We sell automation cells from a catalogue to technical colleges, test labs and small shops. We need our own pedestal-mounted four-axis SCARA handling arm to pick, turn and insert parts.

1. Volume: 600 arms a year.
2. Reach 600 mm, vertical stroke 200 mm, payload 6 kg.
3. Work area: every radius from 220 to 600 mm over a sector of at least 220°, with tools up to 70 mm across. The tool end must get 100 mm below the mounting face, to trays beside the pedestal.
4. Speed: 7 m/s at the tool with both swinging joints together, 0.9 m/s vertically, 1,500°/s in rotation. Full speed within 0.6 s, arm stretched, with 6 kg and 0.1 kg·m² of tool inertia.
5. It presses parts home with 100 N.
6. Repeatability: ±0.05 mm.
7. Pedestal: top 230 × 200 mm, four M8 on 150 × 150 mm. Cables may stand out behind. Height at most 650 mm above the mounting face, mass at most 25 kg.
8. Tools clamp on a 20 mm h7 spigot, 14 mm long, with a passage of at least 12 mm through it.
9. Our cabinet holds the 200 V servo drivers, the 24 V supply and the stop circuit. Motors total 800 W rated. One cable arrives, with a size 16B rectangular connector.
10. The customer's services run from base to arm: 15 signal wires, two 6 mm air tubes and one 4 mm, at 5.9 bar.
11. With power off, the tool must neither drop nor turn under 6 kg. An operator must be able to free it by hand at the arm.
12. Positions survive a power-down, and the upkeep of whatever keeps them.
13. If control is lost at full speed and load, each swinging joint must end at a mechanical stop. Only small replaceable parts may be damaged.
14. Dry indoor rooms, IP20.

The designer's answer:

## What 6 kg at 600 mm asks for

I split the reach into 325 + 275 mm. Folded to 146°, the tool comes within √(325² + 275² − 2·325·275·cos 34°) = 182 mm of the shoulder axis. Shoulder speed of 420°/s and elbow speed of 720°/s give 7.33 × 0.6 + 12.57 × 0.275 = 7.85 m/s.

Estimated inertia with full load is 5 kg·m² about the shoulder and 1 about the elbow, with 2 coupling them. At rest, the tilting moment at the shoulder is about 85 N·m: 35 from the payload, the rest from the arm.

## Where motors, screw and cables go

| Choice | Alternative at the brief's limits | Why it loses |
|---|---|---|
| Strain-wave reducer and motor on each swing axis | Elbow driven by two belt stages of 7.1:1 | The last pulley needs 129 teeth, Ø125 over its belt, in a link at most 122 clear inside; the elbow's 45 N·m would pull that belt with 0.7 kN |
| One hollow shaft with screw and spline grooves | Separate screw beside a spline shaft | Nut flanges of Ø72 put the axes 72 mm apart; 6 kg then tilts a crosshead with 4.2 N·m |
| Harness arched over the arm | Harness through hollow joints | A 24 mm bundle cannot pass a 14 mm motor shaft, so both motors would move off axis and need another stage |

The forearm runs 3 mm above the first link. The tool seat is 74 mm above the mounting face when raised and 126 mm below it when lowered.

## Four axes from 800 W

| Axis | Motor, reduction | Motor speed | Needed for 0.6 s | Peak available |
|---|---|---|---|---|
| Shoulder | 400 W, 51:1 | 3,570 rpm | 5 × 12.2 + 2 × 20.9 = 103 N·m | 127 N·m |
| Elbow | 200 W, 51:1 | 6,120 rpm | 1 × 20.9 + 2 × 12.2 = 45 N·m | 73 N·m |
| Lift | 100 W, 1.5:1, 20 mm lead | 4,950 rpm | 69 N to hold 7 kg; 69 + 7 × 1.1² / 0.2 = 111 N to reach speed and stop within the stroke, turning parts apart | 390 N |
| Roll | 100 W, 10.4:1 | 3,460 rpm | 0.1 × 34.9 / 0.6 = 5.8 N·m | 9.3 N·m |

The motors allow 6,500 rpm. The elbow is the doubtful one, because peak torque falls near top speed. The shoulder's rated torque is 48 N·m, so at full load it can spend only (48/103)² = 22 % of the time accelerating that hard.

Each reducer's crossed-roller bearing also carries its link. Sixteen M4 at 5 kN hold the first link by friction: 16 × 5,000 × 0.15 × 0.0385 = 460 N·m. Diamond pins only clock the joint, so they do not fight its close pilot.

## One shaft that lifts and turns

The screw nut sits above the forearm and the spline nut below it. Turning the spline nut alone would screw the shaft up or down, so the lift motor follows every roll.

This also decides the brakes. With only the screw nut locked, 69 N would wind the shaft down with 69 × 0.02 / 2π = 0.22 N·m. I therefore brake both drives with 0.5 N·m units. The lift holds 0.5 × 1.5 × 2π / 0.02 = 236 N, and the roll 0.5 × 56/18 = 1.6 N·m. A button on the arm releases both, but only while the cabinet's 24 V is on. A spring-return handle there must open both brakes mechanically, which costs room under the covers. Either way 69 N would then drop the tool unchecked, so each arm must come with a relay for the cabinet, which the parts list still lacks. Its contacts, closed without power, short the windings of both the lift and the roll motor while their drivers are off. The tool then sinks against the motors' drag; sinking speed is to be tested.

The second roll belt works hardest. At peak torque its 18-tooth pinion pulls 3.0 / 0.0086 = 350 N on a 15 mm belt. With about 100 N of tension a span, the slack side goes loose. The tension must therefore rise past 350 / 2 = 175 N a span, once belt and bearings are checked for it, and tooth skip then be tested.

## Straight links, parallel axes

Both links are sawn 6063 extrusions, 130 mm wide. A sand casting would need draft and walls of about 5 mm where the extrusion has 4, and its seats would still be milled.

At the shoulder's access hole I count only the two side walls of the first link: 2 × 4 × 64² / 6 = 5,460 mm³, so 85 N·m gives 16 MPa at rest. A 390 N peak of the lift adds (390 − 69) × 0.6 = 193 N·m, which makes 51 MPa in all. The shoulder's roller bearing sees the same 278 N·m, still to be checked against its rating. The link's underside is milled flat with the shoulder seat, and the link lies on that face while the elbow seat is cut. That keeps the axes parallel.

## Ending a runaway

Each moving alone, the shoulder carries ½ × 5 × 7.33² = 134 J and the elbow about 79 J. Polyurethane alone suits a slow overrun. Inside it stands a soft S355 pin, Ø16 at the shoulder and Ø13 at the elbow, which bends, limits the force and is then replaced. I estimate a bend of about 20°. Moving together, arm stretched, the joints carry 134 + 79 + 2 × 7.33 × 12.57 = 397 J, and a shoulder stopping first throws most of it into the elbow. Thicker pins would overload the links, so both stops must yield further at the same force: at the 13 kN that the elbow's pin now allows, up to 397 / 13 = 31 mm instead of about 7, which may cost some swing. The shoulder's peg touches steel blocks at 133.5°, just past its 132° working limit.

The lift ends on polyurethane rings 2 mm beyond each end of its stroke.

## Twelve leads round two joints

Motor, encoder, brake, earth and customer lines climb a hollow bracket behind the base and cross in a conduit of 26 mm bore. Its ends swivel on the shoulder and elbow axes, so the harness twists without changing length. A support under the motor cover carries the far end. The shoulder motor's leads stay in the base.

The bracket limits the arm: once the shoulder passes 70°, the controller keeps the elbow within 120° the same way. A runaway ignores this, so replaceable stops beside the bracket must catch the forearm first; their place and force are to be worked out, and may widen the keep-out.

## Materials and processes at 600 a year

| Pieces | Material, process | What it asks of the shape |
|---|---|---|
| Base, bracket | A356, sand cast, milled | 1° draft, cored rooms, machined seats |
| Links | 6063-T6, extruded, milled | Constant section, separate end caps |
| Reducer flanges, nut adapters, bearing housing | 6061-T6, turned | Related seats bored in one chucking; the housing bored from its spigot |
| Four larger pulleys | 6061-T6, turned from toothed bar | Separate flanges, staked on |
| Shaft, generator hubs | C45, turned | Ground seats; broached keyways |
| Plates, support legs, panel | Steel or 5052 sheet, laser cut, some bent | Flat patterns, tapped where thick enough |
| Covers and caps | PC-ABS or ABS, moulded | Even walls, draft, screw wells |
| Tip collar, sleeve | Stainless 303, turned | Polished outside |

Motors, reducers, screw spline, brakes, belts, two pinions, bearings, conduit and connector are bought.

## Building and reaching it again

Each swing drive is built on its flange. The shoulder drive goes into the base, then come the first link, the elbow drive and the forearm. The lift unit and roll carrier are lowered through the forearm's roof, the carrier through both long belts. The shaft goes in from below, and the harness comes as one tested unit. Motor cover, quill cover and caps close last.

An eccentric cam tensions each belt. Changing either long belt means taking out the tool shaft, which is the price of putting both belts round it. The battery board has two cell inputs, so the new cell goes on before the old one comes off.

## Verdicts

| Need | Verdict |
|---|---|
| 600 a year | Processes suit it; not costed |
| Reach, stroke | Met: 600 and 200 mm |
| Payload 6 kg | Lift force met; full-load duty and shoulder bearing to be tested |
| Work area | Met with the present keep-out: 182 to 600 mm over at least ±121°, with tools up to 80 mm across, to be checked again once the bracket's and the joints' stops are settled; 126 mm below the foot |
| Speeds | Met by gearing: 7.85 m/s, 1.1 m/s, 2,000°/s |
| Full speed in 0.6 s | To be tested, elbow first |
| 100 N press | Met: 130 N rated thrust |
| Repeatability | To be tested |
| Pedestal, height, mass | Foot and height met: 205 × 174 mm, under 575 mm; mass to be weighed, similar arms have 19.5 kg |
| Tool spigot | Met: 20 h7, 14 mm free, 14 mm bore |
| Motors and connector | Met: 400 + 200 + 100 + 100 = 800 W; size 16B |
| Customer's services | Lines provided; air to be tested at 5.9 bar |
| Power-off hold | Met: 236 N and 1.6 N·m |
| Hand release | Missed with the cabinet off: the button needs its 24 V; with it on, the tool drops unchecked until the relay is added, and then sinks against the shorted motors, at a speed to be tested |
| Positions kept | Met: battery-backed encoders, 1.2 Ah / 0.1 mA = 12,000 h without power on one cell, two cell inputs |
| Runaway | Missed near the bracket, which a runaway arm can strike before its stop; elsewhere the pins suit only one joint at a time, and are to be tested by crash |
| IP20 | To be tested with a probe; the bellows hides the upper stop but does not seal the stroke |

## Freeing the tool, catching the arm

The model that follows has none of these four changes yet. All hold up its release: the handle and the relay for the operator's hands, the bracket's stops and the joints' longer-yielding ones for the runaway.

design.py (build123d, millimetres) builds the pieces and their assembly, and ends with product, the parts list, where each made piece names the folder of its shop programs. Its other words: bodies: what moves as one, the first standing still; joins: how the copies of a body hold; joints: a tree, each at 0 in the pose drawn; holds_by: the pair that keeps a setting, or hand, or load; stops: copies that meet at the end of a range; loops: pins that close a linkage; couples: gears, screws, belts and cables; cables: drawn only; order: each copy with the way it comes from, and how far; show: about six seconds of the product at work; stands: false if it is held, hung or bolted down; mounted: what a wall, door or bench holds; edge: stands at a table's edge; in_place: wound, tied or threaded where it sits; carries: the load of its use; yearly: how many are made in a year; spec: the ratings, loads, sizes and flows of such a product; drives: what moves each axis; tools: tool points with their payload; unit: two parts of one bought reducer or screw. Part 1 of 4:

FILE: design.py
"""Four-axis SCARA handling robot: 600 mm reach, 200 mm stroke, 6 kg."""
import functools
from collections import namedtuple
from math import acos, asin, atan2, cos, degrees, pi, radians, sin, sqrt, tan

from build123d import *


# ---- Axes
L1, L2, STROKE = 325, 275, 200
J1_RANGE, J2_RANGE, ROLL_RANGE = 132, 146, 360
KEEP_OUT = (70, 120)  # the controller's zone round bracket and connector, which also clears a tool of 80 across: with J1 past the first angle, J2 turns the same way no further than the second
REACH = L1 + L2

# ---- Fits and threads
FIT, LEAD_IN, DOWEL, DOWEL_LONG = 0.04, 0.5, 3, 10  # a pilot's clearance comes off the shaft
PIN_SHANK, PIN_COLLAR, PIN_HEAD, PIN_LAND, PIN_RELIEF = (3.01, 6), (4, 1), 4, 1, 30  # beside a close pilot, a diamond pin clocks the joint and leaves the centring to the pilot
PIN_SEAT, PIN_SUNK, PIN_DEEP = 4.5, 1.2, 8  # its collar is shut in between the two faces
CLOSE_FIT, ZERO_PIN = 0.02, 4  # the wave generator's spigot; H7 holes in which a pin sets J1 and J2 to zero
PITCH = {3: 0.5, 4: 0.7, 5: 0.8, 6: 1.0, 8: 1.25, 12: 1.75, 32: 1.5}
CLEAR = {3: 3.4, 4: 4.5, 5: 5.5, 6: 6.6, 8: 9, 12: 13.5}
HEAD = {3: 5.5, 4: 7, 5: 8.5, 6: 10, 8: 13, 12: 18}
COUNTERBORE = {size: head + 0.6 for size, head in HEAD.items()}
COUNTERSINK = {3: 6.8, 5: 11.3, 6: 13.5}  # for ISO 10642 heads
DRILL_POINT = 140


def ring(pcd, count, first=0.0):
    """Points on a bolt circle."""
    return [(pcd / 2 * cos(radians(first + 360 * k / count)), pcd / 2 * sin(radians(first + 360 * k / count))) for k in range(count)]


def grid(xs, y):
    """Pairs of points on both sides of the centre line."""
    return [(x, side * y) for x in xs for side in (-1, 1)]


# ---- Base
BASE_R, BASE_HALF, BASE_BACK, BASE_TOP, BOSS_TOP, BASE_BEVEL, BASE_BLEND = 67.5, 62.5, -134, 142, 147, 7, 30
BASE_WALL, BASE_FRAME, BASE_CEILING, CAST_DRAFT, CAST_FILLET = 5, 12, 130, 1, 4
BOSS_THREAD, PLATE_THREAD = 10, 8.5
FOOT_FRONT, FOOT_HALF, FOOT_T, FOOT_CORNER = 71, 87, 14, 8
FOOT_PATTERN, FOOT_CENTRE, FOOT_SEAT, FOOT_SUNK = 150, -28.5, 20, 1.5  # four M8 on 150 x 150
FOOT_BOLTS = grid((FOOT_CENTRE - FOOT_PATTERN / 2, FOOT_CENTRE + FOOT_PATTERN / 2), FOOT_PATTERN / 2)
FOOT_PINS, FOOT_PIN, FOOT_PIN_DEEP = grid((FOOT_CENTRE,), 78), 6, 8  # H7 holes for two dowels of the stand
BOTTOM, BOTTOM_T, BOTTOM_SUNK, BOTTOM_THREAD = (-128, 67, 68, 12), 1.5, 3.5, 6
BOTTOM_SCREWS = grid((-110, -40), 63.5) + grid((52,), 54)
WINDOW_W, WINDOW_H, WINDOW_Z = 96, 108, 72
GASKET_T, LIMITER_D, LIMITER_T, PLATE_T, PLATE_FOOT = 1, 9, 0.8, 4, 2  # washers in the gasket stop its squeeze at 20 %
PLATE_X = BASE_BACK - LIMITER_T - PLATE_T
PLATE_SCREWS = [(y, z) for z, y in grid((10, 72, 131), 55.5)]

# ---- Hard stops. Polyurethane takes a slow overrun. In a runaway at full speed and load (J1 130 J, J2 80 J) the ductile pin in it bends by about 20 degrees,
# which keeps the force under 19 kN at J1 and 13 kN at J2, so that blocks, screws and links stay whole; the peg is then renewed.
STOP_R, STOP_ANGLE, STOP_SIZE, STOP_CORNER, STOP_EDGE = 86, 148.5, (20, 20, 23), 4, 2
STOP_RELIEF = (4.5, 11)  # the struck face leans back above its ridge, so that the bending pin keeps its lever and bears low on the block
STOP_SUNK, STOP_SEAT, STOP_SEAT_D, STOP_PAD, STOP_THREAD = 8, 125, 21, (26, 6.5), 22  # each block stands in a pocket, on an M12 from a pad under the deck
STOP_WASHER = (20, 13, 2)  # ISO 7092 M12
PEG_R, PEG_D, PEG_H = 85, 24, 21
PEG_PIN, PEG_ROOT, PEG_FLANGE, PEG_PILOT = 16, 2, (50, 8), (22, 2)  # J1's pin hangs from a flange inside the link, free in the floor's hole
PEG_SCREWS = ring(38, 4, 45)
BUFFER_X, BUFFER_D, BUFFER_TIP, BUFFER_H = 157, 28, 25, 20
BUFFER_PIN, BUFFER_FLANGE, BUFFER_SUNK = 13, (60, 5), 4  # J2's pin stands on a flange that is let into the forearm's floor and bolted through it
BUFFER_SCREWS = ring(47, 2, 60) + ring(47, 2, 120)  # their nuts stand on both sides of the roll belt
BUFFER_NUT, STRETCH = (8, 11.8, 5), 0.5  # ISO 4161 M5: across flats, flange, height; polyurethane bores are that much under size

# ---- The user's air and signal inlets, on the base's far flank
USER_AT, USER_PLATE, USER_OPENING, USER_CORNER, USER_T, USER_PAD = (-66, 88), (66, 64), (48, 46), 7, 1.5, (9, 4.5)
USER_SCREWS, USER_AIR, USER_DSUB_X, USER_SUNK = grid((-27, 27), 26), [(14.5, -15), (14.5, 15), (14.5, 0)], -11, 1.3

# ---- Connector, size 16B: four M4 on 103 x 32, cut-out 82 x 35
PLUG_Z, PLUG_W, PLUG_H, PLUG_CUT = 38, 91, 43, (82, 35)
PLUG_FLANGE, PLUG_FLANGE_T, PLUG_DEEP, HOOD_DEEP, INSERT_BACK = 113, 4, 25, 75, 10
PLUG_SCREWS = [(y, PLUG_Z + z) for z, y in grid((-16, 16), 51.5)]
LEVER_PIVOT, LEVER_CATCH, LEVER_T = -19.5, -35.5, 1.5
LEVER_HANDLE, LEVER_SWING, LEVER_POCKET = 22, 32.5, (29, 86, 23)  # the handle swings into a pocket in the bracket's heel: half width, roof, depth
EARTH_AT = (-42, 64)
HARNESS_HOLE, HARNESS_Z, GROMMET_SLOT = (50, 36), 108, (42, 30)  # the harness's plugs and the connector's modules pass here
GROMMET_BORE, GROMMET_HOLE, GROMMET_LIP, LIP_T, TAIL_D, TAIL_LONG = 24, 30, 35, 2, 27, 7

# ---- Battery hatch, sunk in the base's deck
HATCH_X, HATCH_OPENING, HATCH_REBATE, HATCH_CORNER, HATCH_SUNK, HATCH_T, HATCH_THREAD = -102, (38, 60), (54, 64), 7, 5, 3, 6.5
REBATE_CORNER, HATCH_SCREWS = 16, grid((-23, 23), 15)  # the round corners leave a rib of 8 behind each stop block
HATCH_NOTCH, NOTCH_D, NOTCH_DEEP = [(HATCH_X - 6, 39)], 16, 8  # a finger gets under the hatch's edge
CELL_AT, CELL_SCREWS = (0, 18.5), 7
BATTERY_BOARD, BATTERY_BOARD_AT, BATTERY_BOARD_HOLES = (34, 34), (0, -11), [(-13, -13), (13, 13)]
BATTERY_PLUGS = {"cell": (3, 11), "spare": (-9, 11), "encoders": (9, -11)}
BOARD_T, BOARD_CORNER, STANDOFF = 1.6, 2, 8

# ---- Bracket: its outline in x and z, at the inner land and at the flanks
BRACKET_HALF, BRACKET_LAND, BRACKET_ROOM, BRACKET_ROOM_LAND = 40, 14, 30, 11
BRACKET_BACK, BRACKET_TOP, BRACKET_KNEE, BRACKET_SLOPE, BRACKET_BEND = -177, 361, 286, 30, 18
BRACKET_EAVE = BRACKET_BACK + (BRACKET_TOP - BRACKET_KNEE) / tan(radians(BRACKET_SLOPE))
BRACKET_HEEL, BRACKET_TOE, BRACKET_NOSE = 104, 66, 26
BRACKET_INNER = [(BRACKET_NOSE, 338, 0), (-3, 309, 14), (-48, 309, 20), (-136, 258, 16), (-136, 145, 0)]  # x, z, radius
BRACKET_FLANK = [(23, 339, 0), (4, 320, 2), (-102, 320, 130), (-171, 280, 12), (-171, 164, 0)]
BRACKET_ROOM_INNER = [(21, 340, 3), (-5, 314, 9), (-49, 314, 25), (-141, 261, 21), (-141, 150, 4)]
BRACKET_ROOM_FLANK = [(19, 341, 3), (0, 322, 5), (-92, 322, 110), (-165, 277, 14), (-165, 157, 4)]
BRACKET_SCREW_Y, BRACKET_FOOT_WALL, FOOT_PAD, FOOT_FACE_TOP, FOOT_RELIEF = 35, 8, 3, 143, 10
BRACKET_SCREWS = [(y, z) for z, y in grid((94, 120), BRACKET_SCREW_Y)]
BRACKET_THREAD, LID_THREAD, HEAD_THREAD = 11, 5.5, 8.5
LID_T, LID_RUN, LID_SCREWS_Z, LID_SCREW_RUN = 1.5, 162, (110, 258), 26
HEAD_T, HEAD_BACK, HEAD_FRONT, HEAD_EDGE = 9, -45, 32, 1
HEAD_SCREWS = grid((-27, 14), BRACKET_SCREW_Y - 0.5)

# ---- Links: extrusions with faceted flanks
Link = namedtuple("Link", "z deep half ridge_half ridge floor roof wall back front")
UPPER = Link(172, 64, 56, 65, 14, 10, 5, 4, -69, L1 + 69)
FORE = Link(239, 49, 57, 65, 10, 8, 8, 4, -68, L2 + 59)
UPPER_TOP, FORE_TOP = UPPER.z + UPPER.deep, FORE.z + FORE.deep
LINK_EDGE, PORT_Y, PORT_R, PORT_THREAD, PILOT_DEEP, COVER_THREAD = 2, 58, 4.5, 7.5, 2, 6.2
DATUM_LAND = 1  # the first link is extruded with this land on its underside, and milled flat there: both reducer seats are cut parallel to that face
END_T, END_WALL, END_EDGE = 7, 2, 3
CAP_SIZE, CAP_CORNER, CAP_EDGE, CAP_WALL = (117, 108, 18), 14, 7, 2.2
CAP_SCREWS = grid((-45, 45), 40)
J1_ACCESS, J2_OPENING, DRIVER_WAY = 90, 103, 12
BELT_WINDOW, J2_ZERO = (166, 203, 23, 9), [(-60, 0)]  # both long belts are guided, seen and plucked through the window

# ---- J1 and J2 drives; heights run from the motor's face toward the reducer
Servo = namedtuple("Servo", "side flange body encoder pilot nose pcd screw shaft reach")
SERVO_400 = Servo(60, 7, 70, 24, 50, 3, 70, 5, 14, 30)  # 60 mm servo face: pilot 50, four M5 on 70
SERVO_200 = SERVO_400._replace(body=52)
SERVO_100 = Servo(40, 5, 50, 18, 30, 2.5, 46, 4, 8, 25)  # 40 mm servo face: pilot 30, two M4 on 46
Reducer = namedtuple("Reducer", "d ring high out_d pcd out_pcd screw wave seal out_seal")
SIZE_25 = Reducer(110, 24, 34, 85, 102, 77, 4, 61, 90, 66)  # hat-type strain wave units
SIZE_20 = Reducer(90, 22, 29, 70, 84, 62, 3, 49, 74, 53)
RING_SCREWS, OUTPUT_SCREWS, REDUCTION = 12, 16, 51
FLOOR, CORD, GROOVE_W, GROOVE_DEEP, MOTOR_SEAL = 14, 1.5, 2.1, 1.15, 54
J1_FACE = UPPER.z + PILOT_DEEP - SIZE_25.high - FLOOR
J2_FACE = UPPER.z + UPPER.floor - PILOT_DEEP + SIZE_20.high + FLOOR
J1_FLANGE_D, J1_SPIGOT, J1_PLAY, J1_PCD = 133, 116, 0.1, 125
J1_SEAT, J1_RIM = BOSS_TOP - J1_FACE, FLOOR + SIZE_25.ring
J2_FLANGE_D, J2_CUP, J2_PCD, J2_SCREWS, J2_RIM = 100, 81, 91, 8, 3
J2_RING_THREAD, J2_THREAD, MOTOR_THREAD = 9.5, 11.5, 10.3
J2_TOP = FORE.z + PILOT_DEEP - J2_FACE
HUB_FROM, HUB_FLANGE, HUB_SEAT, HUB_D, HUB_FLANGE_D, HUB_PCD, WASHER_D, WASHER_T = 11, 20, 26, 22, 35, 28, 38, 3
KEY, KEY_LONG, KEY_AT, KEY_TOP, KEYWAY_TOP = 5, 16, 20.5, 9, 9.3  # DIN 6885 A 5 x 5 x 16
SEAL_D, SEAL_W = 26, 5
OUTPUT_DOWEL = 180 / OUTPUT_SCREWS
J1_ZERO = ring(J1_PCD, 1, 180 - 180 / RING_SCREWS)

# ---- Quill
QUILL_D, QUILL_BORE, QUILL_TIP, QUILL_LONG, LEAD = 20, 14, 74, 472, 20  # tool seat 20 h7
TOOL_FLAT, TOOL_FLAT_Z, TOOL_CONE = 9, (2, 12), 4  # a flat with a 90 degree cone for the tool's set screw, on the far side
NUT_D, NUT_FLANGE_D, NUT_FLANGE_T, NUT_RING, NUT_PCD, NUT_BODY, NUT_FACE = 56, 72, 6, 15, 64, 43.5, 26
NUT_TAIL, SCREW_TAIL, SPLINE_TAIL, NUT_END_PCD, NUT_PILOT = 30, 10, 37, 35, 26
ADAPTER_D, NUT_OUT, ADAPTER_SPIGOT, ADAPTER_PCD, ADAPTER_GRIP, ADAPTER_THREAD = 80, 18, 60, 70, 9, 11.5
SPOT_D, SPOT_DEEP = ADAPTER_D + 1, 0.6  # both adapters lie on faces that are cut in one set-up with J2's seat
ADAPTER_H = NUT_OUT + SPOT_DEEP
SLEEVE_D, SLEEVE_BORE, SLEEVE_END, SLEEVE_HUB, SLEEVE_HUB_H, SLEEVE_LINE = 36, 21, 144, 42, 14, 165
SLEEVE_TOP = FORE.z - NUT_OUT - NUT_FLANGE_T
TIP_Z, TIP_D, TIP_LOWER_D, TIP_H, TIP_STEP, TIP_LINE, TIP_SCREW, TIP_ANGLE = 88, 45, 43, 28, 15, 10, 5, -82
TIP_NECK, TIP_BEAD, BELLOWS_WALL = 34, 37, 1.2
BELLOWS = [(21.5, 0), (33, 4), (14.5, 14), (33, 21.5), (18.5, 27.7)]  # radius and height of each fold
COLLAR_D, COLLAR_H, COLLAR_SCREW, COLLAR_SLIT = 40, 12, 14.5, 1.5
OVERRUN, CUSHION_D, CUSHION_H = 2, 27, 8  # just past each end of the stroke a polyurethane ring meets steel: the sleeve above, the screw nut below
TIP_LONG = SLEEVE_END - OVERRUN - CUSHION_H - TIP_Z
COLLAR_Z = FORE_TOP + NUT_OUT + SCREW_TAIL + STROKE + OVERRUN + CUSHION_H
CLIP_GROOVE, CLIP_GROOVE_W, CLIP_T, CLIP_D = 19, 1.3, 1.2, 24  # DIN 471 20 x 1.2 backs the stop collar

# ---- Belt drives, 3GT
BELT_PITCH, PITCH_LINE, BELT_BACK = 3, 0.38, 1.25
ROOT_R, FLANK_R, FLANK_OFFSET, CREST_R = 0.88, 1.55, 0.61, 0.25  # the round 3GT groove, 0.03 larger than the belt's tooth
LIFT_TEETH, SCREW_TEETH, PINION_TEETH, WHEEL_TEETH, SPLINE_TEETH = 36, 54, 18, 60, 56
LIFT_BELT, FIRST_BELT, SECOND_BELT = 510, 210, 384
NARROW, WIDE, PULLEY_HUB, RIM_T, PULLEY_GRIP, PULLEY_BORE = 11, 16, 6, 1, 8, 22
PINION_HUB, PINION_RIM, LARGE_HUB, LIFT_RIM, STAKE = 14, 21, 20, 38, 1
FLANGE_SEAT, NUT_RIM, WHEEL_RIM, FLARE = 46, NUT_D - 0.4, 60, (1.4, 0.3)  # every belt lies on a flange at both its pulleys; the nuts' flanges pass the adapter's bore
CLAMP_D, CLAMP_H, CLAMP_AT, CLAMP_SEAT, CLAMP_SLIT, CROSS_SLIT = 28, 12, (9, 18), 6, 2.5, (12, 13)  # the roll wheel's clamp hub
SHAFT_KEY, SHAFT_KEY_LONG, SHAFT_KEY_AT, SHAFT_KEY_TOP, SHAFT_KEYWAY_TOP = 2, 20, 0.5, 4.8, 5  # DIN 6885 A 2 x 2 x 20
PINION_SEAT, WHEEL_SEAT = 8.02, 7.99  # both ground, for bores of 8 H7: r6, a press fit, and g6 under the clamp


def pitch_r(teeth):
    return teeth * BELT_PITCH / 2 / pi


def tip_r(teeth):
    return round(pitch_r(teeth) - PITCH_LINE, 2)


def centres(length, small, large):
    """Centre distance of two pulleys in a belt of that pitch length."""
    b = length - pi * (pitch_r(small) + pitch_r(large))
    return round((b + sqrt(b * b - 8 * (pitch_r(large) - pitch_r(small)) ** 2)) / 4, 1)


LIFT_X = L2 - centres(LIFT_BELT, LIFT_TEETH, SCREW_TEETH)
IDLER_X = L2 - centres(SECOND_BELT, PINION_TEETH, SPLINE_TEETH)
FIRST_SPAN = centres(FIRST_BELT, PINION_TEETH, WHEEL_TEETH)
LIFT_Z, SECOND_Z, FIRST_Z = 267, 249, 321  # the lower edge of each belt's track; the lift's ends 2 under the forearm's roof
MOTOR_PLATE_T, MOTOR_PLATE_CORNER, SLIDE = 4, 5, 2
CAM_D, CAM_T, CAM_HEX, CAM_H = 13, 3.5, 7, 7  # an eccentric that throws SLIDE each way tensions each belt
LIFT_PLATE, LIFT_NOTCH, LIFT_SLOTS, LIFT_OPENING = (-31, 22, 43.5), (9.5, -27.5), grid((-18, 1), 37), 62
ROLL_PLATE, ROLL_NOTCH, ROLL_SLOTS = (-20, 20, 33), (-9.5, -18.5), grid((-2, 11), 28)
CARRIER, CARRIER_T, CARRIER_SLOTS, CARRIER_SHOULDER, CARRIER_FORK = (-24, 58, 45), 6, grid((-12, 12), 37), 24, 27
LIFT_CAM, CARRIER_CAM, ROLL_CAM = [(LIFT_NOTCH[0] + CAM_D / 2, -35.5)], [(CARRIER_SHOULDER + CAM_D / 2, -40.5)], [(ROLL_NOTCH[0] - CAM_D / 2, -28)]
PILLAR, PILLAR_H, PILLAR_THREAD, CAM_THREAD = (20, 23.5, 32.5), 53, 9, 6.5
Brake = namedtuple("Brake", "d pcd flange body disc")
LIFT_BRAKE, ROLL_BRAKE = Brake(60, 53, 7, 44, 38), Brake(47, 40, 6, 34, 29)
BRAKE_H, BRAKE_SPACER, BRAKE_SQUARE, SQUARE_H, WHEEL_SQUARE_H, WHEEL_TAIL = 15, 24, 12, 8, 15, 17.5
BRAKE_SCREWS, RETAINER_SCREWS = ring(LIFT_BRAKE.pcd, 3, 60), ring(ROLL_BRAKE.pcd, 3, 60)
BEARING_D, BEARING_BORE, BEARING_W, BEARING_LIP, BEARING_SEAT = 26, 10, 8, 23, 1.5  # 6000
HOUSING_D, HOUSING_T, HOUSING_NOSE = 32, 7, 27  # its nose reaches down inside the lift belt's loop, to just above the pinion
HOUSING_Z, IDLER_OPENING = FORE_TOP + CARRIER_T, HOUSING_D + 2
RETAINER_T, SPACER_D, SPACER_BORE = 1.5, 6, 3.2
SHAFT_FLAT, SHAFT_COLLAR, SHAFT_NECK = 3.5, 13, 9.8
SHAFT_END, SHAFT_LOW, SHAFT_WHEEL = 0.2 - RIM_T, WIDE + RIM_T, FIRST_Z - SECOND_Z
SHAFT_HIGH, SHAFT_LONG = SHAFT_WHEEL - WHEEL_TAIL, SHAFT_WHEEL + NARROW + CLAMP_H
SHAFT_SEATS = (HOUSING_Z - HOUSING_NOSE + BEARING_SEAT - SECOND_Z, HOUSING_Z + HOUSING_T - BEARING_W - SECOND_Z)

# ---- Covers: outlines in x and height above the forearm
WALL, FLANGE_T, SCREW_FLOOR, WELL_D, SIDE_DRAFT = 2.5, 4.5, 2.7, 7.4, 1.2
SCREW_FLANGE = (6.9, 0.7)  # ISO 7380-2 M3, which spreads its load on the plastic
SPINE, SPINE_HALF, SPINE_EDGE = [(-63, 0, 0), (-48.5, 129, 18), (203.5, 153, 28), (210, 0, 0)], 38.5, 8
BULGE, BULGE_RISE, BULGE_BLEND = [(-33, 0, 0), (-29, 109, 27), (192, 142, 28), (196, 0, 0)], 9, 22
SKIRT, SKIRT_HALF = [(-54, 0, 0), (-43, 13, 8), (188, 13, 8), (199, 0, 0)], 56
MOTOR_COVER_SCREWS, SKIRT_SCREWS = grid((-57, 204), 46), grid((76,), 51.5)
ROOF_SLOPE = degrees(atan2(SPINE[2][1] - SPINE[1][1], SPINE[2][0] - SPINE[1][0]))
BACK_LEAN = degrees(atan2(SPINE[1][0] - SPINE[0][0], SPINE[1][1]))
PANEL_X, PANEL_UP, PANEL_END, PANEL_LOW, PANEL_WINDOW, PANEL_SCREWS = 94, 66, 38, 65, (58, 46), grid((-32, 32), 23.3)
AIR_AT, AIR_THREAD, BUTTON_AT, BUTTON_THREAD, LAMP_X = [(-14.5, -15), (-14.5, 15), (-12, 0)], 10, (23, 0), 8, 17
PANEL_PLAY, UNION_NUT, PANEL_NUT = 0.3, (12, 3), (10, 2)  # lock nuts behind the panel, across flats and thick
DSUB_X, DSUB_CUT, DSUB_BACK, DSUB_POSTS = 5.5, (11.4, 28.8), (10.7, 27.5), 16.65  # DA-15 to IEC 60807: cut-out, rear shell, posts 33.3 apart
DSUB_FLANGE, DSUB_DEEP, DSUB_NUT, LAMP_DEEP = 1, 9, (5, 3), 6
SWIVEL_WAY, CONDUIT_WAY, WAY_TAPER = 25.7, 19.7, (-22, -39)  # the motor cover is slit down its back and lifts off past the conduit
TOWER, TOWER_HALF, TOWER_DRAFT, TOWER_CORNER, TOWER_EDGE = [(-44.5, 0, 0), (-29, 286, 0), (1, 284, 30), (38, 254, 0), (47.5, 0, 0)], 45, 2.4, 22, 13
TOWER_STEP, TOWER_FLANGE, TOWER_SCREWS = [(-48, 0, 0), (-46.5, 35, 0), (-10, 35, 0), (-9, 0, 0)], (-42, 46, 56), grid((-29, 33), 50)
NUT_COVER, NUT_COVER_HOLE, NUT_COVER_FLANGE = [(45.5, 0, 0), (44.8, 32, 3), (40, 39, 3), (39.6, 52, 4)], 38, 85
NUT_COVER_SCREWS = grid((-36.5, 36.5), 36.5)

# ---- Conduit and its support
LEG_T, LEG_BEND, LEG_X, LEG_H, LEG_HALF, LEG_FOOT, LEG_LIP, LEG_HOLE_Z = 3, 4, 38, 113, 24, 54.5, 21, 82
LEG_FOOT_HALF, LEG_TAPER = 35, (12, 23)
LEG_SCREWS, DECK_SCREWS, DECK_T = grid((49,), 31), grid((28,), 16), 6
PANEL_T, PANEL_BEND, PANEL_HALF, PANEL_RAMP_X, PANEL_RAMP, PANEL_BORE = 3, 6, 27, 39, 45, 33
PANEL_Z, PANEL_FIXINGS = LEG_H + DECK_T + PANEL_T, [(-29.5, 0), (29.5, 0)]
BRAKE_BOARD, BRAKE_BOARD_Z, BRAKE_BOARD_HOLES = (44, 48), 41, [(-17, -19), (17, 19)]
BRAKE_PLUGS = {"controller": (-9, 14), "button": (11, 7), "lamp": (-12, -4), "lift brake": (4, -15), "roll brake": (-6, -15)}
FITTING_THREAD, CONDUIT_D, CONDUIT_ROOT, CONDUIT_BORE, RIB_PITCH, RIB_W, SOCKET_DEEP = 32, 34, 29, 26, 6, 3.2, 14  # M32 x 1.5, NW 29
FITTING_LONG = 10
STRAIGHT_Z, STRAIGHT_H = BRACKET_TOP + HEAD_T, 31  # on J1 the conduit need only swivel
ELBOW_Z, ELBOW_NUT, ELBOW_RISE, ELBOW_R, ELBOW_ANGLE, ELBOW_SOCKET = FORE_TOP + PANEL_Z, 29, 32, 28, 45, 31
ARCH_R, CROWN_R, ELBOW_RIBS = 115, 215, (1, 15)
ELBOW_MOUTH = (L1 - ELBOW_R * (1 - cos(radians(ELBOW_ANGLE))) - ELBOW_SOCKET * sin(radians(ELBOW_ANGLE)),
               ELBOW_Z + ELBOW_RISE + ELBOW_R * sin(radians(ELBOW_ANGLE)) + ELBOW_SOCKET * cos(radians(ELBOW_ANGLE)))
CROWN_AT = (ELBOW_MOUTH[0] - CROWN_R * cos(radians(ELBOW_ANGLE)), ELBOW_MOUTH[1] - CROWN_R * sin(radians(ELBOW_ANGLE)))
ARCH_Z = CROWN_AT[1] + sqrt((CROWN_R - ARCH_R) ** 2 - (CROWN_AT[0] - ARCH_R) ** 2)


# ---------------------------------------------------------------- Features
def outline(points, plane=Plane.XY):
    """A face through corners (u, v) or (u, v, radius)."""
    corners = [Vector(p[0], p[1]) for p in points]
    marks = []
    for k, p in enumerate(points):
        here, radius = corners[k], p[2] if len(p) > 2 else 0
        if radius <= 0:
            marks.append((here, None, here))
            continue
        a, b = (corners[k - 1] - here).normalized(), (corners[(k + 1) % len(points)] - here).normalized()
        half = radians(a.get_angle(b)) / 2
        marks.append((here + a * (radius / tan(half)), here + (a + b).normalized() * (radius / sin(half) - radius), here + b * (radius / tan(half))))
    edges = []
    for k, (start, middle, end) in enumerate(marks):
        if middle is not None:
            edges.append(Edge.make_three_point_arc(start, middle, end))
        edges.append(Edge.make_line(end, marks[(k + 1) % len(marks)][0]))
    return plane * Face(Wire(edges))


def inset(points, by):
    """The same corners with every side moved inward."""
    turn = 1 if sum(points[k - 1][0] * p[1] - p[0] * points[k - 1][1] for k, p in enumerate(points)) > 0 else -1
    moved = []
    for k, p in enumerate(points):
        before, after = points[k - 1], points[(k + 1) % len(points)]
        a, b = Vector(p[0] - before[0], p[1] - before[1]).normalized(), Vector(after[0] - p[0], after[1] - p[1]).normalized()
        way = Vector(-a.Y - b.Y, a.X + b.X) * (turn * by / (1 + a.dot(b)))
        radius = p[2] if len(p) > 2 else 0
        moved.append((p[0] + way.X, p[1] + way.Y, max(radius - by * (1 if a.cross(b).Z * turn > 0 else -1), 0.5) if radius else 0))
    return moved


def oblong(x0, x1, half, radius=0):
    return [(x0, -half, radius), (x1, -half, radius), (x1, half, radius), (x0, half, radius)]


def broken(points, *corners, by=LEAD_IN):
    """A half section with a chamfer at each of those corners."""
    section = []
    for k, p in enumerate(points):
        if k in corners:
            here = Vector(p)
            ends = [here + (Vector(q[:2]) - here).normalized() * by for q in (points[k - 1], points[(k + 1) % len(points)])]
            section += [(e.X, e.Y) for e in ends]
        else:
            section.append(p)
    return section


def strip_section(points, thick, radius):
    """A bent strip whose upper face runs through the points (x, z), from left to right."""
    ways = [Vector(b[0] - a[0], b[1] - a[1]).normalized() for a, b in zip(points, points[1:])]
    upper, lower = [], []
    for (x, z), a, b in zip(points, ways[:1] + ways, ways + ways[-1:]):
        down, turn = Vector(a.Y + b.Y, -a.X - b.X) * (thick / (1 + a.dot(b))), a.cross(b).Z
        radii = (0, 0) if abs(turn) < 1e-6 else (radius, radius + thick) if turn > 0 else (radius + thick, radius)
        upper.append((x, z, radii[0]))
        lower.append((x + down.X, z + down.Y, radii[1]))
    return upper + lower[::-1]


def pilot(d):
    return (d - FIT) / 2


def tube_section(d, bore, long):
    return [(bore / 2, 0), (d / 2, 0), (d / 2, long), (bore / 2, long)]


def turned(points, mode=Mode.ADD):
    """Revolves a half section (radius, z) about Z."""
    return revolve(outline(points, Plane.XZ), Axis.Z, mode=mode)


def prism(points, z0, z1, mode=Mode.ADD, plane=Plane.XY):
    return extrude(outline(points, plane.offset(z0)), z1 - z0, dir=plane.z_dir, mode=mode)


def drafted(points, z0, z1, draft, mode=Mode.ADD):
    """An outline that narrows by the draft from z0 to z1."""
    return loft([outline(points, Plane.XY.offset(z0)), outline(inset(points, abs(z1 - z0) * tan(radians(draft))), Plane.XY.offset(z1))], ruled=True, mode=mode)


def disc(d, z0, z1, mode=Mode.ADD):
    return turned([(0, z0), (d / 2, z0), (d / 2, z1), (0, z1)], mode)


def sink(section, spots, plane):
    """Cuts a round hole of that half section (radius, depth) at each spot of a plane."""
    tool = Solid.revolve(outline([(r, -depth, *radius) for r, depth, *radius in [(0, 0), *section]], Plane.XZ), 360, Axis.Z)
    add([plane.location * Pos(*spot) * tool for spot in spots], mode=Mode.SUBTRACT)


def through(spots, d, plane, depth):
    sink([(d / 2, 0), (d / 2, depth), (0, depth)], spots, plane)


def point_of(d):
    return d / 2 / tan(radians(DRILL_POINT / 2))


def tap_drill_depth(size, depth):
    return depth + 2 * PITCH[size]


def tapped(spots, size, plane, depth):
    """Blind threads, with the tap drill's room below."""
    core, deep = size - PITCH[size], tap_drill_depth(size, depth)
    sink([(size / 2, 0), (size / 2, depth), (core / 2, depth), (core / 2, deep), (0, deep + point_of(core))], spots, plane)


def dowel_hole(spots, plane, depth=DOWEL_LONG / 2 + 1, d=DOWEL):
    core = d - 0.2
    sink([(d / 2, 0), (d / 2, depth), (core / 2, depth), (core / 2, depth + 1), (0, depth + 1 + point_of(core))], spots, plane)


def counterbored(spots, size, plane, sunk, depth):
    r = COUNTERBORE[size] / 2
    sink([(r, 0), (r, sunk), (CLEAR[size] / 2, sunk), (CLEAR[size] / 2, depth), (0, depth)], spots, plane)


def countersunk(spots, size, plane, depth):
    mouth, r = COUNTERSINK[size] / 2, CLEAR[size] / 2
    sink([(mouth, 0), (r, mouth - r), (r, depth), (0, depth)], spots, plane)


def seat(spots, d, plane, depth):
    """A bore with a lead-in."""
    sink([(d / 2 + LEAD_IN, 0), (d / 2, LEAD_IN), (d / 2, depth), (0, depth)], spots, plane)


def slots(spots, width, z0, z1, half=SLIDE):
    """Slots along X, in which a belt is tensioned."""
    with BuildSketch(Plane.XY.offset(z0)) as sketch:
        with Locations(*spots):
            SlotCenterToCenter(2 * half, width)
    extrude(sketch.sketch, z1 - z0, mode=Mode.SUBTRACT)


def top(z):
    return Plane.XY.offset(z)


def under(z):
    """A face that looks down; its y runs against the piece's."""
    return Plane((0, 0, z), x_dir=(1, 0, 0), z_dir=(0, 0, -1))


def flipped(spots):
    return [(x, -y) for x, y in spots]


def moved(spots, dx, dy=0):
    return [(x + dx, y + dy) for x, y in spots]


def swung(points, angle):
    """The same corners, turned about the origin."""
    c, s = cos(radians(angle)), sin(radians(angle))
    return [(x * c - y * s, x * s + y * c, *radius) for x, y, *radius in points]


def radial(r, angle, z):
    """The face of a round piece at that angle."""
    way = Vector(cos(radians(angle)), sin(radians(angle)))
    return Plane(way * r + Vector(0, 0, z), x_dir=(0, 0, 1), z_dir=way)


def side_view(y):
    """x and z as drawn, at that y."""
    return Plane.XZ.offset(-y)


def back_face(x):
    """A face that looks toward -X: its x is the product's -y, its y the product's z."""
    return Plane((x, 0, 0), x_dir=(0, -1, 0), z_dir=(-1, 0, 0))


def clamp_face(screw, y):
    """Square to the screw of a slit clamp, which lies along Y at (x, z)."""
    return Plane((screw[0], y, screw[1]), x_dir=(1, 0, 0), z_dir=(0, -1, 0))


def clamp_holes(screw, d, head):
    """An M4 across the slit: its head bears so far before the middle, its thread lies behind it."""
    counterbored(CENTRE, 4, clamp_face(screw, -d / 2), d / 2 - head, d / 2)
    through(CENTRE, 4, clamp_face(screw, 0), d / 2)


CENTRE = [(0, 0)]


# ---------------------------------------------------------------- Base and bracket
def base_wall(z):
    """How far the drafted wall stands out at that height."""
    return (BASE_TOP - z) * tan(radians(CAST_DRAFT))


def column_blend():
    """What fills the crease between the far flank and the column, up to the bevel."""
    y, high = BASE_HALF + BASE_BLEND, BASE_TOP - BASE_BEVEL - 1
    x = -sqrt((BASE_R + BASE_BLEND) ** 2 - y ** 2)
    with BuildPart() as blend:
        prism([(x, y), (x, y * 0.6), (x * 0.6, y * 0.6)], 1, high + BASE_BEVEL)
        add(Pos(x, y) * Solid.make_cone(BASE_BLEND - base_wall(0), BASE_BLEND, BASE_TOP), mode=Mode.SUBTRACT)
        prism([(BASE_HALF - 2 * BASE_BEVEL, high + 2 * BASE_BEVEL), (y, high - BASE_BLEND), (y, high + 2 * BASE_BEVEL)], x - 1, 0, Mode.SUBTRACT, Plane.YZ)
    return blend.part


def base_shell(stock=0.0):
    """The base's outside; stock is left on the foot, the deck, the boss and the back."""
    back, lean = BASE_BACK - 20, tan(radians(CAST_DRAFT))
    half = BASE_HALF + base_wall(0)
    with BuildPart() as shell:
        bevel = BASE_TOP - BASE_BEVEL
        prism([(-half, 0), (half, 0), (BASE_HALF + base_wall(bevel), bevel, 2), (BASE_HALF - BASE_BEVEL - stock, BASE_TOP + stock),
               (BASE_BEVEL + stock - BASE_HALF, BASE_TOP + stock), (-BASE_HALF - base_wall(bevel), bevel, 2)], back, 0, plane=Plane.YZ)
        turned([(0, 0), (BASE_R + base_wall(0), 0), (BASE_R + base_wall(BOSS_TOP + stock), BOSS_TOP + stock), (0, BOSS_TOP + stock)])
        add([column_blend(), column_blend().mirror(Plane.XZ)])
        corner = BASE_BACK + FOOT_CORNER
        foot = [(back, 20 + FOOT_CORNER - FOOT_HALF), (corner, -FOOT_HALF), (FOOT_FRONT - FOOT_CORNER, -FOOT_HALF), (FOOT_FRONT, FOOT_CORNER - FOOT_HALF)]
        foot += [(x, -y) for x, y in reversed(foot)]
        drafted(inset(foot, -stock * lean), -stock, FOOT_T, CAST_DRAFT)
        flank = BASE_HALF + base_wall(FOOT_T)
        for side in (-1, 1):  # the fillets at the foot of the flanks
            prism([(side * (flank - 2), FOOT_T - 1), (side * (flank + CAST_FILLET + 0.2), FOOT_T - 1), (side * (flank + CAST_FILLET + 0.2), FOOT_T), (side * flank, FOOT_T, CAST_FILLET),
                   (side * (BASE_HALF + base_wall(FOOT_T + 6)), FOOT_T + 6), (side * (flank - 2), FOOT_T + 6)], BASE_BACK + 4, 0, plane=Plane.YZ)
        r = BASE_R + base_wall(FOOT_T)
        with BuildPart(mode=Mode.ADD):  # the fillet round the column, as far as the foot reaches
            turned([(r - 2, FOOT_T - 1), (r + CAST_FILLET, FOOT_T - 1), (r + CAST_FILLET, FOOT_T), (r, FOOT_T, CAST_FILLET - 1), (BASE_R + base_wall(FOOT_T + 6), FOOT_T + 6), (r - 2, FOOT_T + 6)])
            drafted(foot, 0, FOOT_T + 6, CAST_DRAFT, Mode.INTERSECT)
        slant = lean * 200 if stock else 0
        prism([(BASE_BACK - stock, BOSS_TOP + 10), (BASE_BACK - stock - slant, BOSS_TOP - 190), (back - 10, BOSS_TOP - 190), (back - 10, BOSS_TOP + 10)], -100, 100, Mode.SUBTRACT, Plane.XZ)
    return shell.part


def base_room(stock=0.0, prints=1.0):
    """The cored room with its three openings; prints is how far they run on outside."""
    low = -stock - prints
    with BuildPart() as room:
        half = BASE_HALF - BASE_WALL
        prism([(-half - base_wall(low), low), (half + base_wall(low), low), (half + base_wall(BASE_CEILING), BASE_CEILING, CAST_FILLET), (-half - base_wall(BASE_CEILING), BASE_CEILING, CAST_FILLET)],
              BASE_BACK + BASE_FRAME, 0, plane=Plane.YZ)
        fillet([e for e in room.faces().sort_by(Axis.X)[0].edges() if e.center().Z > low + 1], CAST_FILLET - 1)
        turned([(0, low), (BASE_R - BASE_WALL + base_wall(low), low), (BASE_R - BASE_WALL + base_wall(BASE_CEILING), BASE_CEILING, CAST_FILLET - 1), (0, BASE_CEILING)])
        disc(J1_SPIGOT - 2 * stock, BASE_CEILING - 5, BOSS_TOP + stock + prints)
        prism([(y, WINDOW_Z + z, r) for y, z, r in oblong(-WINDOW_W / 2, WINDOW_W / 2, WINDOW_H / 2, 8)], BASE_BACK - 2 * stock - prints, BASE_BACK + BASE_FRAME + 5, plane=Plane.YZ)
        for (d, high), spots, face in ((STOP_PAD, STOP_SCREWS, top(BASE_CEILING + 1)), (USER_PAD, USER_SCREWS, user_face(2 + USER_SUNK - BASE_WALL))):  # pads for screws
            sink([(d / 2 + high + 1, 0), (d / 2, high + 1, 2), (0, high + 1)], spots, face)
    return room.part


def user_face(lift=0.0):
    """The seat of the user plate; it looks toward +Y."""
    return Plane((USER_AT[0], BASE_HALF - USER_SUNK, USER_AT[1]), x_dir=(-1, 0, 0), z_dir=(0, 1, 0)).offset(lift)


STOP_SCREWS = [swung([(STOP_R, 0)], side * STOP_ANGLE)[0] for side in (1, -1)]
STOP_POCKETS = [swung(oblong(STOP_R - STOP_SIZE[0] / 2, STOP_R + STOP_SIZE[0] / 2, STOP_SIZE[1] / 2, STOP_CORNER), side * STOP_ANGLE) for side in (1, -1)]
USER_OUTLINE = oblong(-USER_PLATE[0] / 2, USER_PLATE[0] / 2, USER_PLATE[1] / 2, USER_CORNER)
USER_WALL = BASE_WALL + USER_PAD[1] - 1 - USER_SUNK
J1_DOWEL = ring(J1_PCD, 1, 180 / RING_SCREWS)


def make_base():
    with BuildPart() as part:
        add(base_shell())
        add(base_room(), mode=Mode.SUBTRACT)
        seat(CENTRE, J1_SPIGOT, top(BOSS_TOP), 2)
        tapped(ring(J1_PCD, RING_SCREWS), 4, top(BOSS_TOP), BOSS_THREAD)
        dowel_hole(J1_DOWEL, top(BOSS_TOP))
        for pocket in STOP_POCKETS:
            prism(pocket, BASE_TOP - STOP_SUNK, BASE_TOP, Mode.SUBTRACT)
        sink([(STOP_SEAT_D / 2, 0), (STOP_SEAT_D / 2, 5), (CLEAR[12] / 2, 5), (CLEAR[12] / 2, 25), (0, 25)], flipped(STOP_SCREWS), under(STOP_SEAT - 5))
        dowel_hole(FOOT_PINS, under(0), FOOT_PIN_DEEP, FOOT_PIN)
        sink([(FOOT_SEAT / 2, 0), (FOOT_SEAT / 2, 10 + FOOT_SUNK), (CLEAR[8] / 2, 10 + FOOT_SUNK), (CLEAR[8] / 2, 30), (0, 30)], FOOT_BOLTS, top(FOOT_T + 10))
        tapped(PLATE_SCREWS, 4, back_face(BASE_BACK), PLATE_THREAD)
        prism(oblong(*BOTTOM), 0, BOTTOM_SUNK, Mode.SUBTRACT)
        tapped(BOTTOM_SCREWS, 3, under(BOTTOM_SUNK), BOTTOM_THREAD)
        prism(window(HATCH_REBATE, HATCH_X, 0, REBATE_CORNER), BASE_TOP - HATCH_SUNK, BASE_TOP, Mode.SUBTRACT)
        prism(window(HATCH_OPENING, HATCH_X, 0, HATCH_CORNER), BASE_CEILING - CAST_FILLET, BASE_TOP, Mode.SUBTRACT)
        tapped(moved(HATCH_SCREWS, HATCH_X), 3, top(BASE_TOP - HATCH_SUNK), HATCH_THREAD)
        through(HATCH_NOTCH, NOTCH_D, top(BASE_TOP), NOTCH_DEEP)
        prism(inset(USER_OUTLINE, -0.5), 0, 4, Mode.SUBTRACT, user_face())
        prism(window(USER_OPENING, 0, 0, USER_CORNER), -USER_WALL - 1, 0, Mode.SUBTRACT, user_face())
        through(USER_SCREWS, 3, user_face(), USER_WALL + 1)
    return part.part


BOTTOM_OUTLINE = inset(oblong(*BOTTOM), 0.5)


def make_bottom_plate():
    with BuildPart() as part:
        prism(BOTTOM_OUTLINE, 0, BOTTOM_T)
        through(BOTTOM_SCREWS, CLEAR[3], top(BOTTOM_T), BOTTOM_T)
    return part.part


def plate_outline():
    half = [(BASE_HALF + 1.5, PLATE_FOOT, 3), (BASE_HALF - 0.5, BASE_TOP - BASE_BEVEL, 3), (BASE_HALF - BASE_BEVEL, BASE_TOP - 0.5, 3)]
    return half + [(-y, z, r) for y, z, r in reversed(half)]


def window(size, x, y, radius):
    return [(u + x, v + y, r) for u, v, r in oblong(-size[0] / 2, size[0] / 2, size[1] / 2, radius)]


CELL_HOLES = moved([(-CELL_SCREWS, 0), (CELL_SCREWS, 0)], *CELL_AT)
STANDOFF_HOLE = 4.2
PLUG_WINDOW, HARNESS_WINDOW, GROMMET_WINDOW = window(PLUG_CUT, 0, PLUG_Z, 3), window(HARNESS_HOLE, 0, HARNESS_Z, 8), window(GROMMET_SLOT, 0, HARNESS_Z, 6)


def make_rear_plate():
    """Flat, its outer face on z = 0; x is the product's y."""
    with BuildPart() as part:
        prism(plate_outline(), 0, PLATE_T)
        for opening in (PLUG_WINDOW, GROMMET_WINDOW):
            prism(opening, 0, PLATE_T, Mode.SUBTRACT)
        for spots, d in ((PLATE_SCREWS, CLEAR[4]), (BRACKET_SCREWS, CLEAR[5]), (PLUG_SCREWS + [EARTH_AT], 4)):
            through(spots, d, top(PLATE_T), PLATE_T)
    return part.part


USER_POSTS, POST_HOLE = grid((USER_DSUB_X,), DSUB_POSTS), 3.2


def make_user_plate():
    """Thin enough for a D-sub that is mounted from behind."""
    with BuildPart() as part:
        prism(USER_OUTLINE, 0, USER_T)
        prism(window(DSUB_CUT, USER_DSUB_X, 0, 2), 0, USER_T, Mode.SUBTRACT)
        for spots, d in ((USER_SCREWS, CLEAR[3]), (USER_AIR, AIR_THREAD + PANEL_PLAY), (USER_POSTS, POST_HOLE)):
            through(spots, d, top(USER_T), USER_T)
    return part.part


HATCH_OUTLINE, HATCH_STANDOFFS = inset(window(HATCH_REBATE, 0, 0, REBATE_CORNER), 0.5), moved(BATTERY_BOARD_HOLES, *BATTERY_BOARD_AT)


def make_battery_hatch():
    """Flat, its outer face on z = 0; it lifts out with the cell and its board."""
    with BuildPart() as part:
        prism(HATCH_OUTLINE, 0, HATCH_T)
        for spots, d in ((HATCH_SCREWS, CLEAR[3]), (CELL_HOLES, 3), (HATCH_STANDOFFS, STANDOFF_HOLE)):
            through(spots, d, top(HATCH_T), HATCH_T)
    return part.part


GASKET_WINDOW = window((WINDOW_W, WINDOW_H), 0, WINDOW_Z, 8)


def make_rear_gasket():
    with BuildPart() as part:
        prism(plate_outline(), 0, GASKET_T)
        prism(GASKET_WINDOW, 0, GASKET_T, Mode.SUBTRACT)
        through(PLATE_SCREWS, LIMITER_D, top(GASKET_T), GASKET_T)
    return part.part

def bracket_section(y, inner, toe, stock=0.0, swell=0.0):
    """The outline at y: the rim for lid and head takes stock, the cast faces and the foot's pad swell toward the parting."""
    lift, pad = stock * tan(radians((90 - BRACKET_SLOPE) / 2)), FOOT_PAD + (BRACKET_HALF - abs(y)) * tan(radians(CAST_DRAFT + 0.2))
    rim = [(PLATE_X + pad, toe - pad), (BRACKET_BACK - stock, toe + BRACKET_HEEL - BRACKET_TOE + stock), (BRACKET_BACK - stock, BRACKET_KNEE + lift, BRACKET_BEND + stock),
           (BRACKET_EAVE - stock * tan(radians(BRACKET_SLOPE / 2)), BRACKET_TOP + stock), (inner[0][0] + swell, BRACKET_TOP + stock)]
    face = [(x + swell, z - swell * 0.6, r) for x, z, r in inner]
    return outline(rim + face + [(PLATE_X + pad, BASE_TOP - 5 + pad)], side_view(y))


def bracket_shell(stock=0.0):
    lean = tan(radians(CAST_DRAFT + 0.2)) if stock else 0
    with BuildPart() as shell:
        for side in (-1, 1):
            loft([bracket_section(0, BRACKET_INNER, BRACKET_TOE - 0.5, stock + lean * BRACKET_HALF, 0.4),
                  bracket_section(side * BRACKET_LAND, BRACKET_INNER, BRACKET_TOE, stock + lean * (BRACKET_HALF - BRACKET_LAND)),
                  bracket_section(side * BRACKET_HALF, BRACKET_FLANK, BRACKET_TOE + 3, stock)], ruled=True)
    return shell.part


def bracket_room(prints=2.0):
    """The cable channel, open under the lid and the head."""
    def section(y, inner):
        wall = PLATE_X - BRACKET_FOOT_WALL
        rim = [(wall, BRACKET_TOE + 21, 3), (BRACKET_BACK, BRACKET_HEEL + 10), (BRACKET_BACK - prints, BRACKET_HEEL + 10), (BRACKET_BACK - prints, BRACKET_KNEE + prints),
               (BRACKET_EAVE - prints, BRACKET_TOP + prints), (inner[0][0], BRACKET_TOP + prints)]
        return outline(rim + inner + [(wall, BASE_TOP - 2, 4)], side_view(y))
    with BuildPart() as room:
        loft([section(-BRACKET_ROOM, BRACKET_ROOM_FLANK), section(-BRACKET_ROOM_LAND, BRACKET_ROOM_INNER),
              section(BRACKET_ROOM_LAND, BRACKET_ROOM_INNER), section(BRACKET_ROOM, BRACKET_ROOM_FLANK)], ruled=True)
        fillet([e for e in room.edges() if abs(abs(e.center().Y) - BRACKET_ROOM_LAND) < 0.01 and e.center().X > BRACKET_BACK + 7 and BASE_TOP + 8 < e.center().Z < BRACKET_TOP - 6], CAST_FILLET)
        prism(HARNESS_WINDOW, PLATE_X - BRACKET_FOOT_WALL - 4, PLATE_X + prints, plane=Plane.YZ)
    return room.part


def lid_slope(lift=0.0):
    """The sloping part of the lid's rim; x runs up the slope from the knee."""
    return Plane((BRACKET_BACK, 0, BRACKET_KNEE), x_dir=(cos(radians(BRACKET_SLOPE)), 0, sin(radians(BRACKET_SLOPE))), z_dir=(-sin(radians(BRACKET_SLOPE)), 0, cos(radians(BRACKET_SLOPE)))).offset(lift)


LID_BACK_SCREWS = [(y, z) for z, y in grid(LID_SCREWS_Z, BRACKET_SCREW_Y)]
LID_SLOPE_SCREWS = grid((LID_SCREW_RUN,), BRACKET_SCREW_Y)
HEEL_POCKET = [(-LEVER_POCKET[0], BRACKET_TOE - 12), (LEVER_POCKET[0], BRACKET_TOE - 12), (*LEVER_POCKET[:2], 6.5), (-LEVER_POCKET[0], LEVER_POCKET[1], 6.5)]


def make_bracket():
    with BuildPart() as part:
        add(bracket_shell())
        add(bracket_room(), mode=Mode.SUBTRACT)
        prism([(PLATE_X, 0), (0, 0), (0, FOOT_FACE_TOP + FOOT_RELIEF), (PLATE_X, FOOT_FACE_TOP + FOOT_RELIEF, FOOT_RELIEF)], -50, 50, Mode.SUBTRACT, Plane.XZ)
        prism(HEEL_POCKET, PLATE_X - LEVER_POCKET[2], PLATE_X, Mode.SUBTRACT, Plane.YZ)
        tapped(BRACKET_SCREWS, 5, Plane.YZ.offset(PLATE_X), BRACKET_THREAD)
        tapped(LID_BACK_SCREWS, 3, back_face(BRACKET_BACK), LID_THREAD)
        tapped(LID_SLOPE_SCREWS, 3, lid_slope(), LID_THREAD)
        tapped(HEAD_SCREWS, 3, top(BRACKET_TOP), HEAD_THREAD)
    return part.part


def make_bracket_lid():
    end, outer_end = (lid_slope(lift).from_local_coords((LID_RUN, 0)) for lift in (0, LID_T))
    knee = BRACKET_KNEE + LID_T * tan(radians((90 - BRACKET_SLOPE) / 2))
    with BuildPart() as part:
        prism([(BRACKET_BACK, BRACKET_HEEL), (BRACKET_BACK, BRACKET_KNEE, BRACKET_BEND), (end.X, end.Z), (outer_end.X, outer_end.Z),
               (BRACKET_BACK - LID_T, knee, BRACKET_BEND + LID_T), (BRACKET_BACK - LID_T, BRACKET_HEEL)], -BRACKET_HALF, BRACKET_HALF, plane=Plane.XZ)
        through(LID_BACK_SCREWS, CLEAR[3], back_face(BRACKET_BACK - LID_T), LID_T)
        through(LID_SLOPE_SCREWS, CLEAR[3], lid_slope(LID_T), LID_T)
    return part.part


HEAD_OUTLINE = oblong(HEAD_BACK, HEAD_FRONT, BRACKET_HALF, 4)


def make_bracket_head():
    with BuildPart() as part:
        prism(HEAD_OUTLINE, 0, HEAD_T)
        chamfer(part.edges().filter_by(Axis.Z, reverse=True), HEAD_EDGE)
        prism([(BRACKET_EAVE, 0), (BRACKET_EAVE + HEAD_T / tan(radians(BRACKET_SLOPE)), HEAD_T), (BRACKET_EAVE, HEAD_T)], -50, 50, Mode.SUBTRACT, Plane.XZ)  # the lid lies on this ramp
        through(CENTRE, FITTING_THREAD, top(HEAD_T), HEAD_T)
        countersunk(HEAD_SCREWS, 3, top(HEAD_T), HEAD_T)
    return part.part


STOP_OUTLINE, STOP_HIGH = inset(window(STOP_SIZE, 0, 0, STOP_CORNER), FIT), STOP_SIZE[2] + STOP_SUNK


def make_stop_block():
    """The peg strikes its -Y face."""
    (back, high), face = STOP_RELIEF, -STOP_SIZE[1] / 2
    with BuildPart() as part:
        prism(STOP_OUTLINE, 0, STOP_HIGH)
        chamfer(part.edges().group_by(Axis.Z)[-1], STOP_EDGE)
        chamfer(part.edges().group_by(Axis.Z)[0], LEAD_IN)
        prism([(face, STOP_HIGH - high), (face + back, STOP_HIGH), (face, STOP_HIGH)], -STOP_SIZE[0], STOP_SIZE[0], Mode.SUBTRACT, Plane.YZ)
        tapped(CENTRE, 12, under(0), STOP_THREAD)
    return part.part


PEG_LONG = UPPER.floor + PEG_H
PEG = broken([(0, -PEG_FLANGE[1]), (PEG_FLANGE[0] / 2, -PEG_FLANGE[1]), (PEG_FLANGE[0] / 2, 0), (pilot(PEG_PILOT[0]), 0), (pilot(PEG_PILOT[0]), PEG_PILOT[1]),
              (PEG_PIN / 2, PEG_PILOT[1], PEG_ROOT), (PEG_PIN / 2, PEG_LONG), (0, PEG_LONG)], 1, 4, 6)
BUFFER_PEG = broken([(0, -BUFFER_FLANGE[1]), (pilot(BUFFER_FLANGE[0]), -BUFFER_FLANGE[1]), (pilot(BUFFER_FLANGE[0]), 0), (BUFFER_PIN / 2, 0, PEG_ROOT), (BUFFER_PIN / 2, BUFFER_H), (0, BUFFER_H)], 1, 4)


def make_stop_peg():
    with BuildPart() as part:
        turned(PEG)
        through(PEG_SCREWS, 6, top(0), PEG_FLANGE[1])
    return part.part


def make_buffer_peg():
    with BuildPart() as part:
        turned(BUFFER_PEG)
        countersunk(BUFFER_SCREWS, 5, top(0), BUFFER_FLANGE[1])
    return part.part


# ---------------------------------------------------------------- Links and their caps
def link_outline(link):
    """The section (y, z), its underside on z = 0."""
    half = [(link.half, 0, LINK_EDGE), (link.ridge_half, (link.deep - link.ridge) / 2, LINK_EDGE), (link.ridge_half, (link.deep + link.ridge) / 2, LINK_EDGE), (link.half, link.deep, LINK_EDGE)]
    return half + [(-y, z, r) for y, z, r in reversed(half)]


def link_hollow(link):
    """The void, stepped in at each ridge to leave metal for the end cap's screw."""
    lean = (link.ridge_half - link.half) / ((link.deep - link.ridge) / 2)
    flank = lambda z: link.half + lean * min(z, link.deep - z) - link.wall * sqrt(1 + lean * lean)
    low, high, middle = link.floor, link.deep - link.roof, link.deep / 2
    half = [(flank(low), low, 2), (flank(middle - PORT_R - 2), middle - PORT_R - 2, 1), (PORT_Y - PORT_R, middle - PORT_R + 1, 2),
            (PORT_Y - PORT_R, middle + PORT_R - 1, 2), (flank(middle + PORT_R + 2), middle + PORT_R + 2, 1), (flank(high), high, 2)]
    return half + [(-y, z, r) for y, z, r in reversed(half)]


def ports(link):
    return [(-PORT_Y, link.deep / 2), (PORT_Y, link.deep / 2)]


def extrusion(link):
    with BuildPart() as beam:
        prism(link_outline(link), link.back, link.front, plane=Plane.YZ)
        prism(link_hollow(link), link.back, link.front, Mode.SUBTRACT, Plane.YZ)
        for face in (back_face(link.back), Plane.YZ.offset(link.front)):
            tapped(ports(link), 3, face, PORT_THREAD)
    return beam.part


def make_upper_arm():
    roof, floor = top(UPPER.deep), under(0)
    with BuildPart() as part:
        add(extrusion(UPPER))
        seat(CENTRE, SIZE_25.out_d, floor, PILOT_DEEP)
        through(ring(SIZE_25.out_pcd, OUTPUT_SCREWS), CLEAR[4], floor, UPPER.floor)
        through(flipped(ring(SIZE_25.out_pcd, 1, OUTPUT_DOWEL)), DOWEL, floor, UPPER.floor)
        through(flipped(ring(SIZE_25.out_pcd, 1, OUTPUT_DOWEL)), PIN_SEAT, under(PILOT_DEEP), PIN_SUNK)
        seat(CENTRE, J1_ACCESS, roof, UPPER.roof)
        through(CAP_SCREWS, 3, roof, UPPER.roof)
        seat([(PEG_R, 0)], PEG_PILOT[0], floor, UPPER.floor)
        countersunk(moved(PEG_SCREWS, PEG_R), 6, floor, UPPER.floor)
        through(flipped(J1_ZERO), ZERO_PIN, floor, UPPER.floor)
        through(moved(J2_ZERO, L1), ZERO_PIN, roof, UPPER.roof)
        seat([(L1, 0)], J2_OPENING, roof, UPPER.roof)
        seat([(L1, 0)], SIZE_20.out_d, top(UPPER.floor), PILOT_DEEP)
        through(moved(ring(SIZE_20.out_pcd, OUTPUT_SCREWS), L1), CLEAR[3], floor, UPPER.floor)
        through(moved(ring(SIZE_20.out_pcd, 1, OUTPUT_DOWEL), L1), DOWEL, floor, UPPER.floor)
        through(moved(flipped(ring(SIZE_20.out_pcd, 1, OUTPUT_DOWEL)), L1), PIN_SEAT, top(UPPER.floor - PILOT_DEEP), PIN_SUNK)
        through(moved(CAP_SCREWS, L1), 3, floor, UPPER.floor)
    return part.part


J2_DOWEL, MOTOR_OPENING = ring(J2_PCD, 1, 180 / J2_SCREWS), J2_CUP + 1
ROOF_M4 = moved(LIFT_SLOTS, LIFT_X) + moved(CARRIER_SLOTS, IDLER_X) + LEG_SCREWS + [(-x, y) for x, y in LEG_SCREWS]
ROOF_M3 = MOTOR_COVER_SCREWS + SKIRT_SCREWS + moved(TOWER_SCREWS, L2)
ROOF_CAMS, IDLER_SLOT = moved(LIFT_CAM, LIFT_X) + moved(CARRIER_CAM, IDLER_X), ((IDLER_X - 2 * SLIDE, 0), 3 * SLIDE)  # the slot runs into the lift's opening
ADAPTER_SCREWS, NUT_SCREWS = ring(ADAPTER_PCD, 6, 30), ring(NUT_PCD, 6)
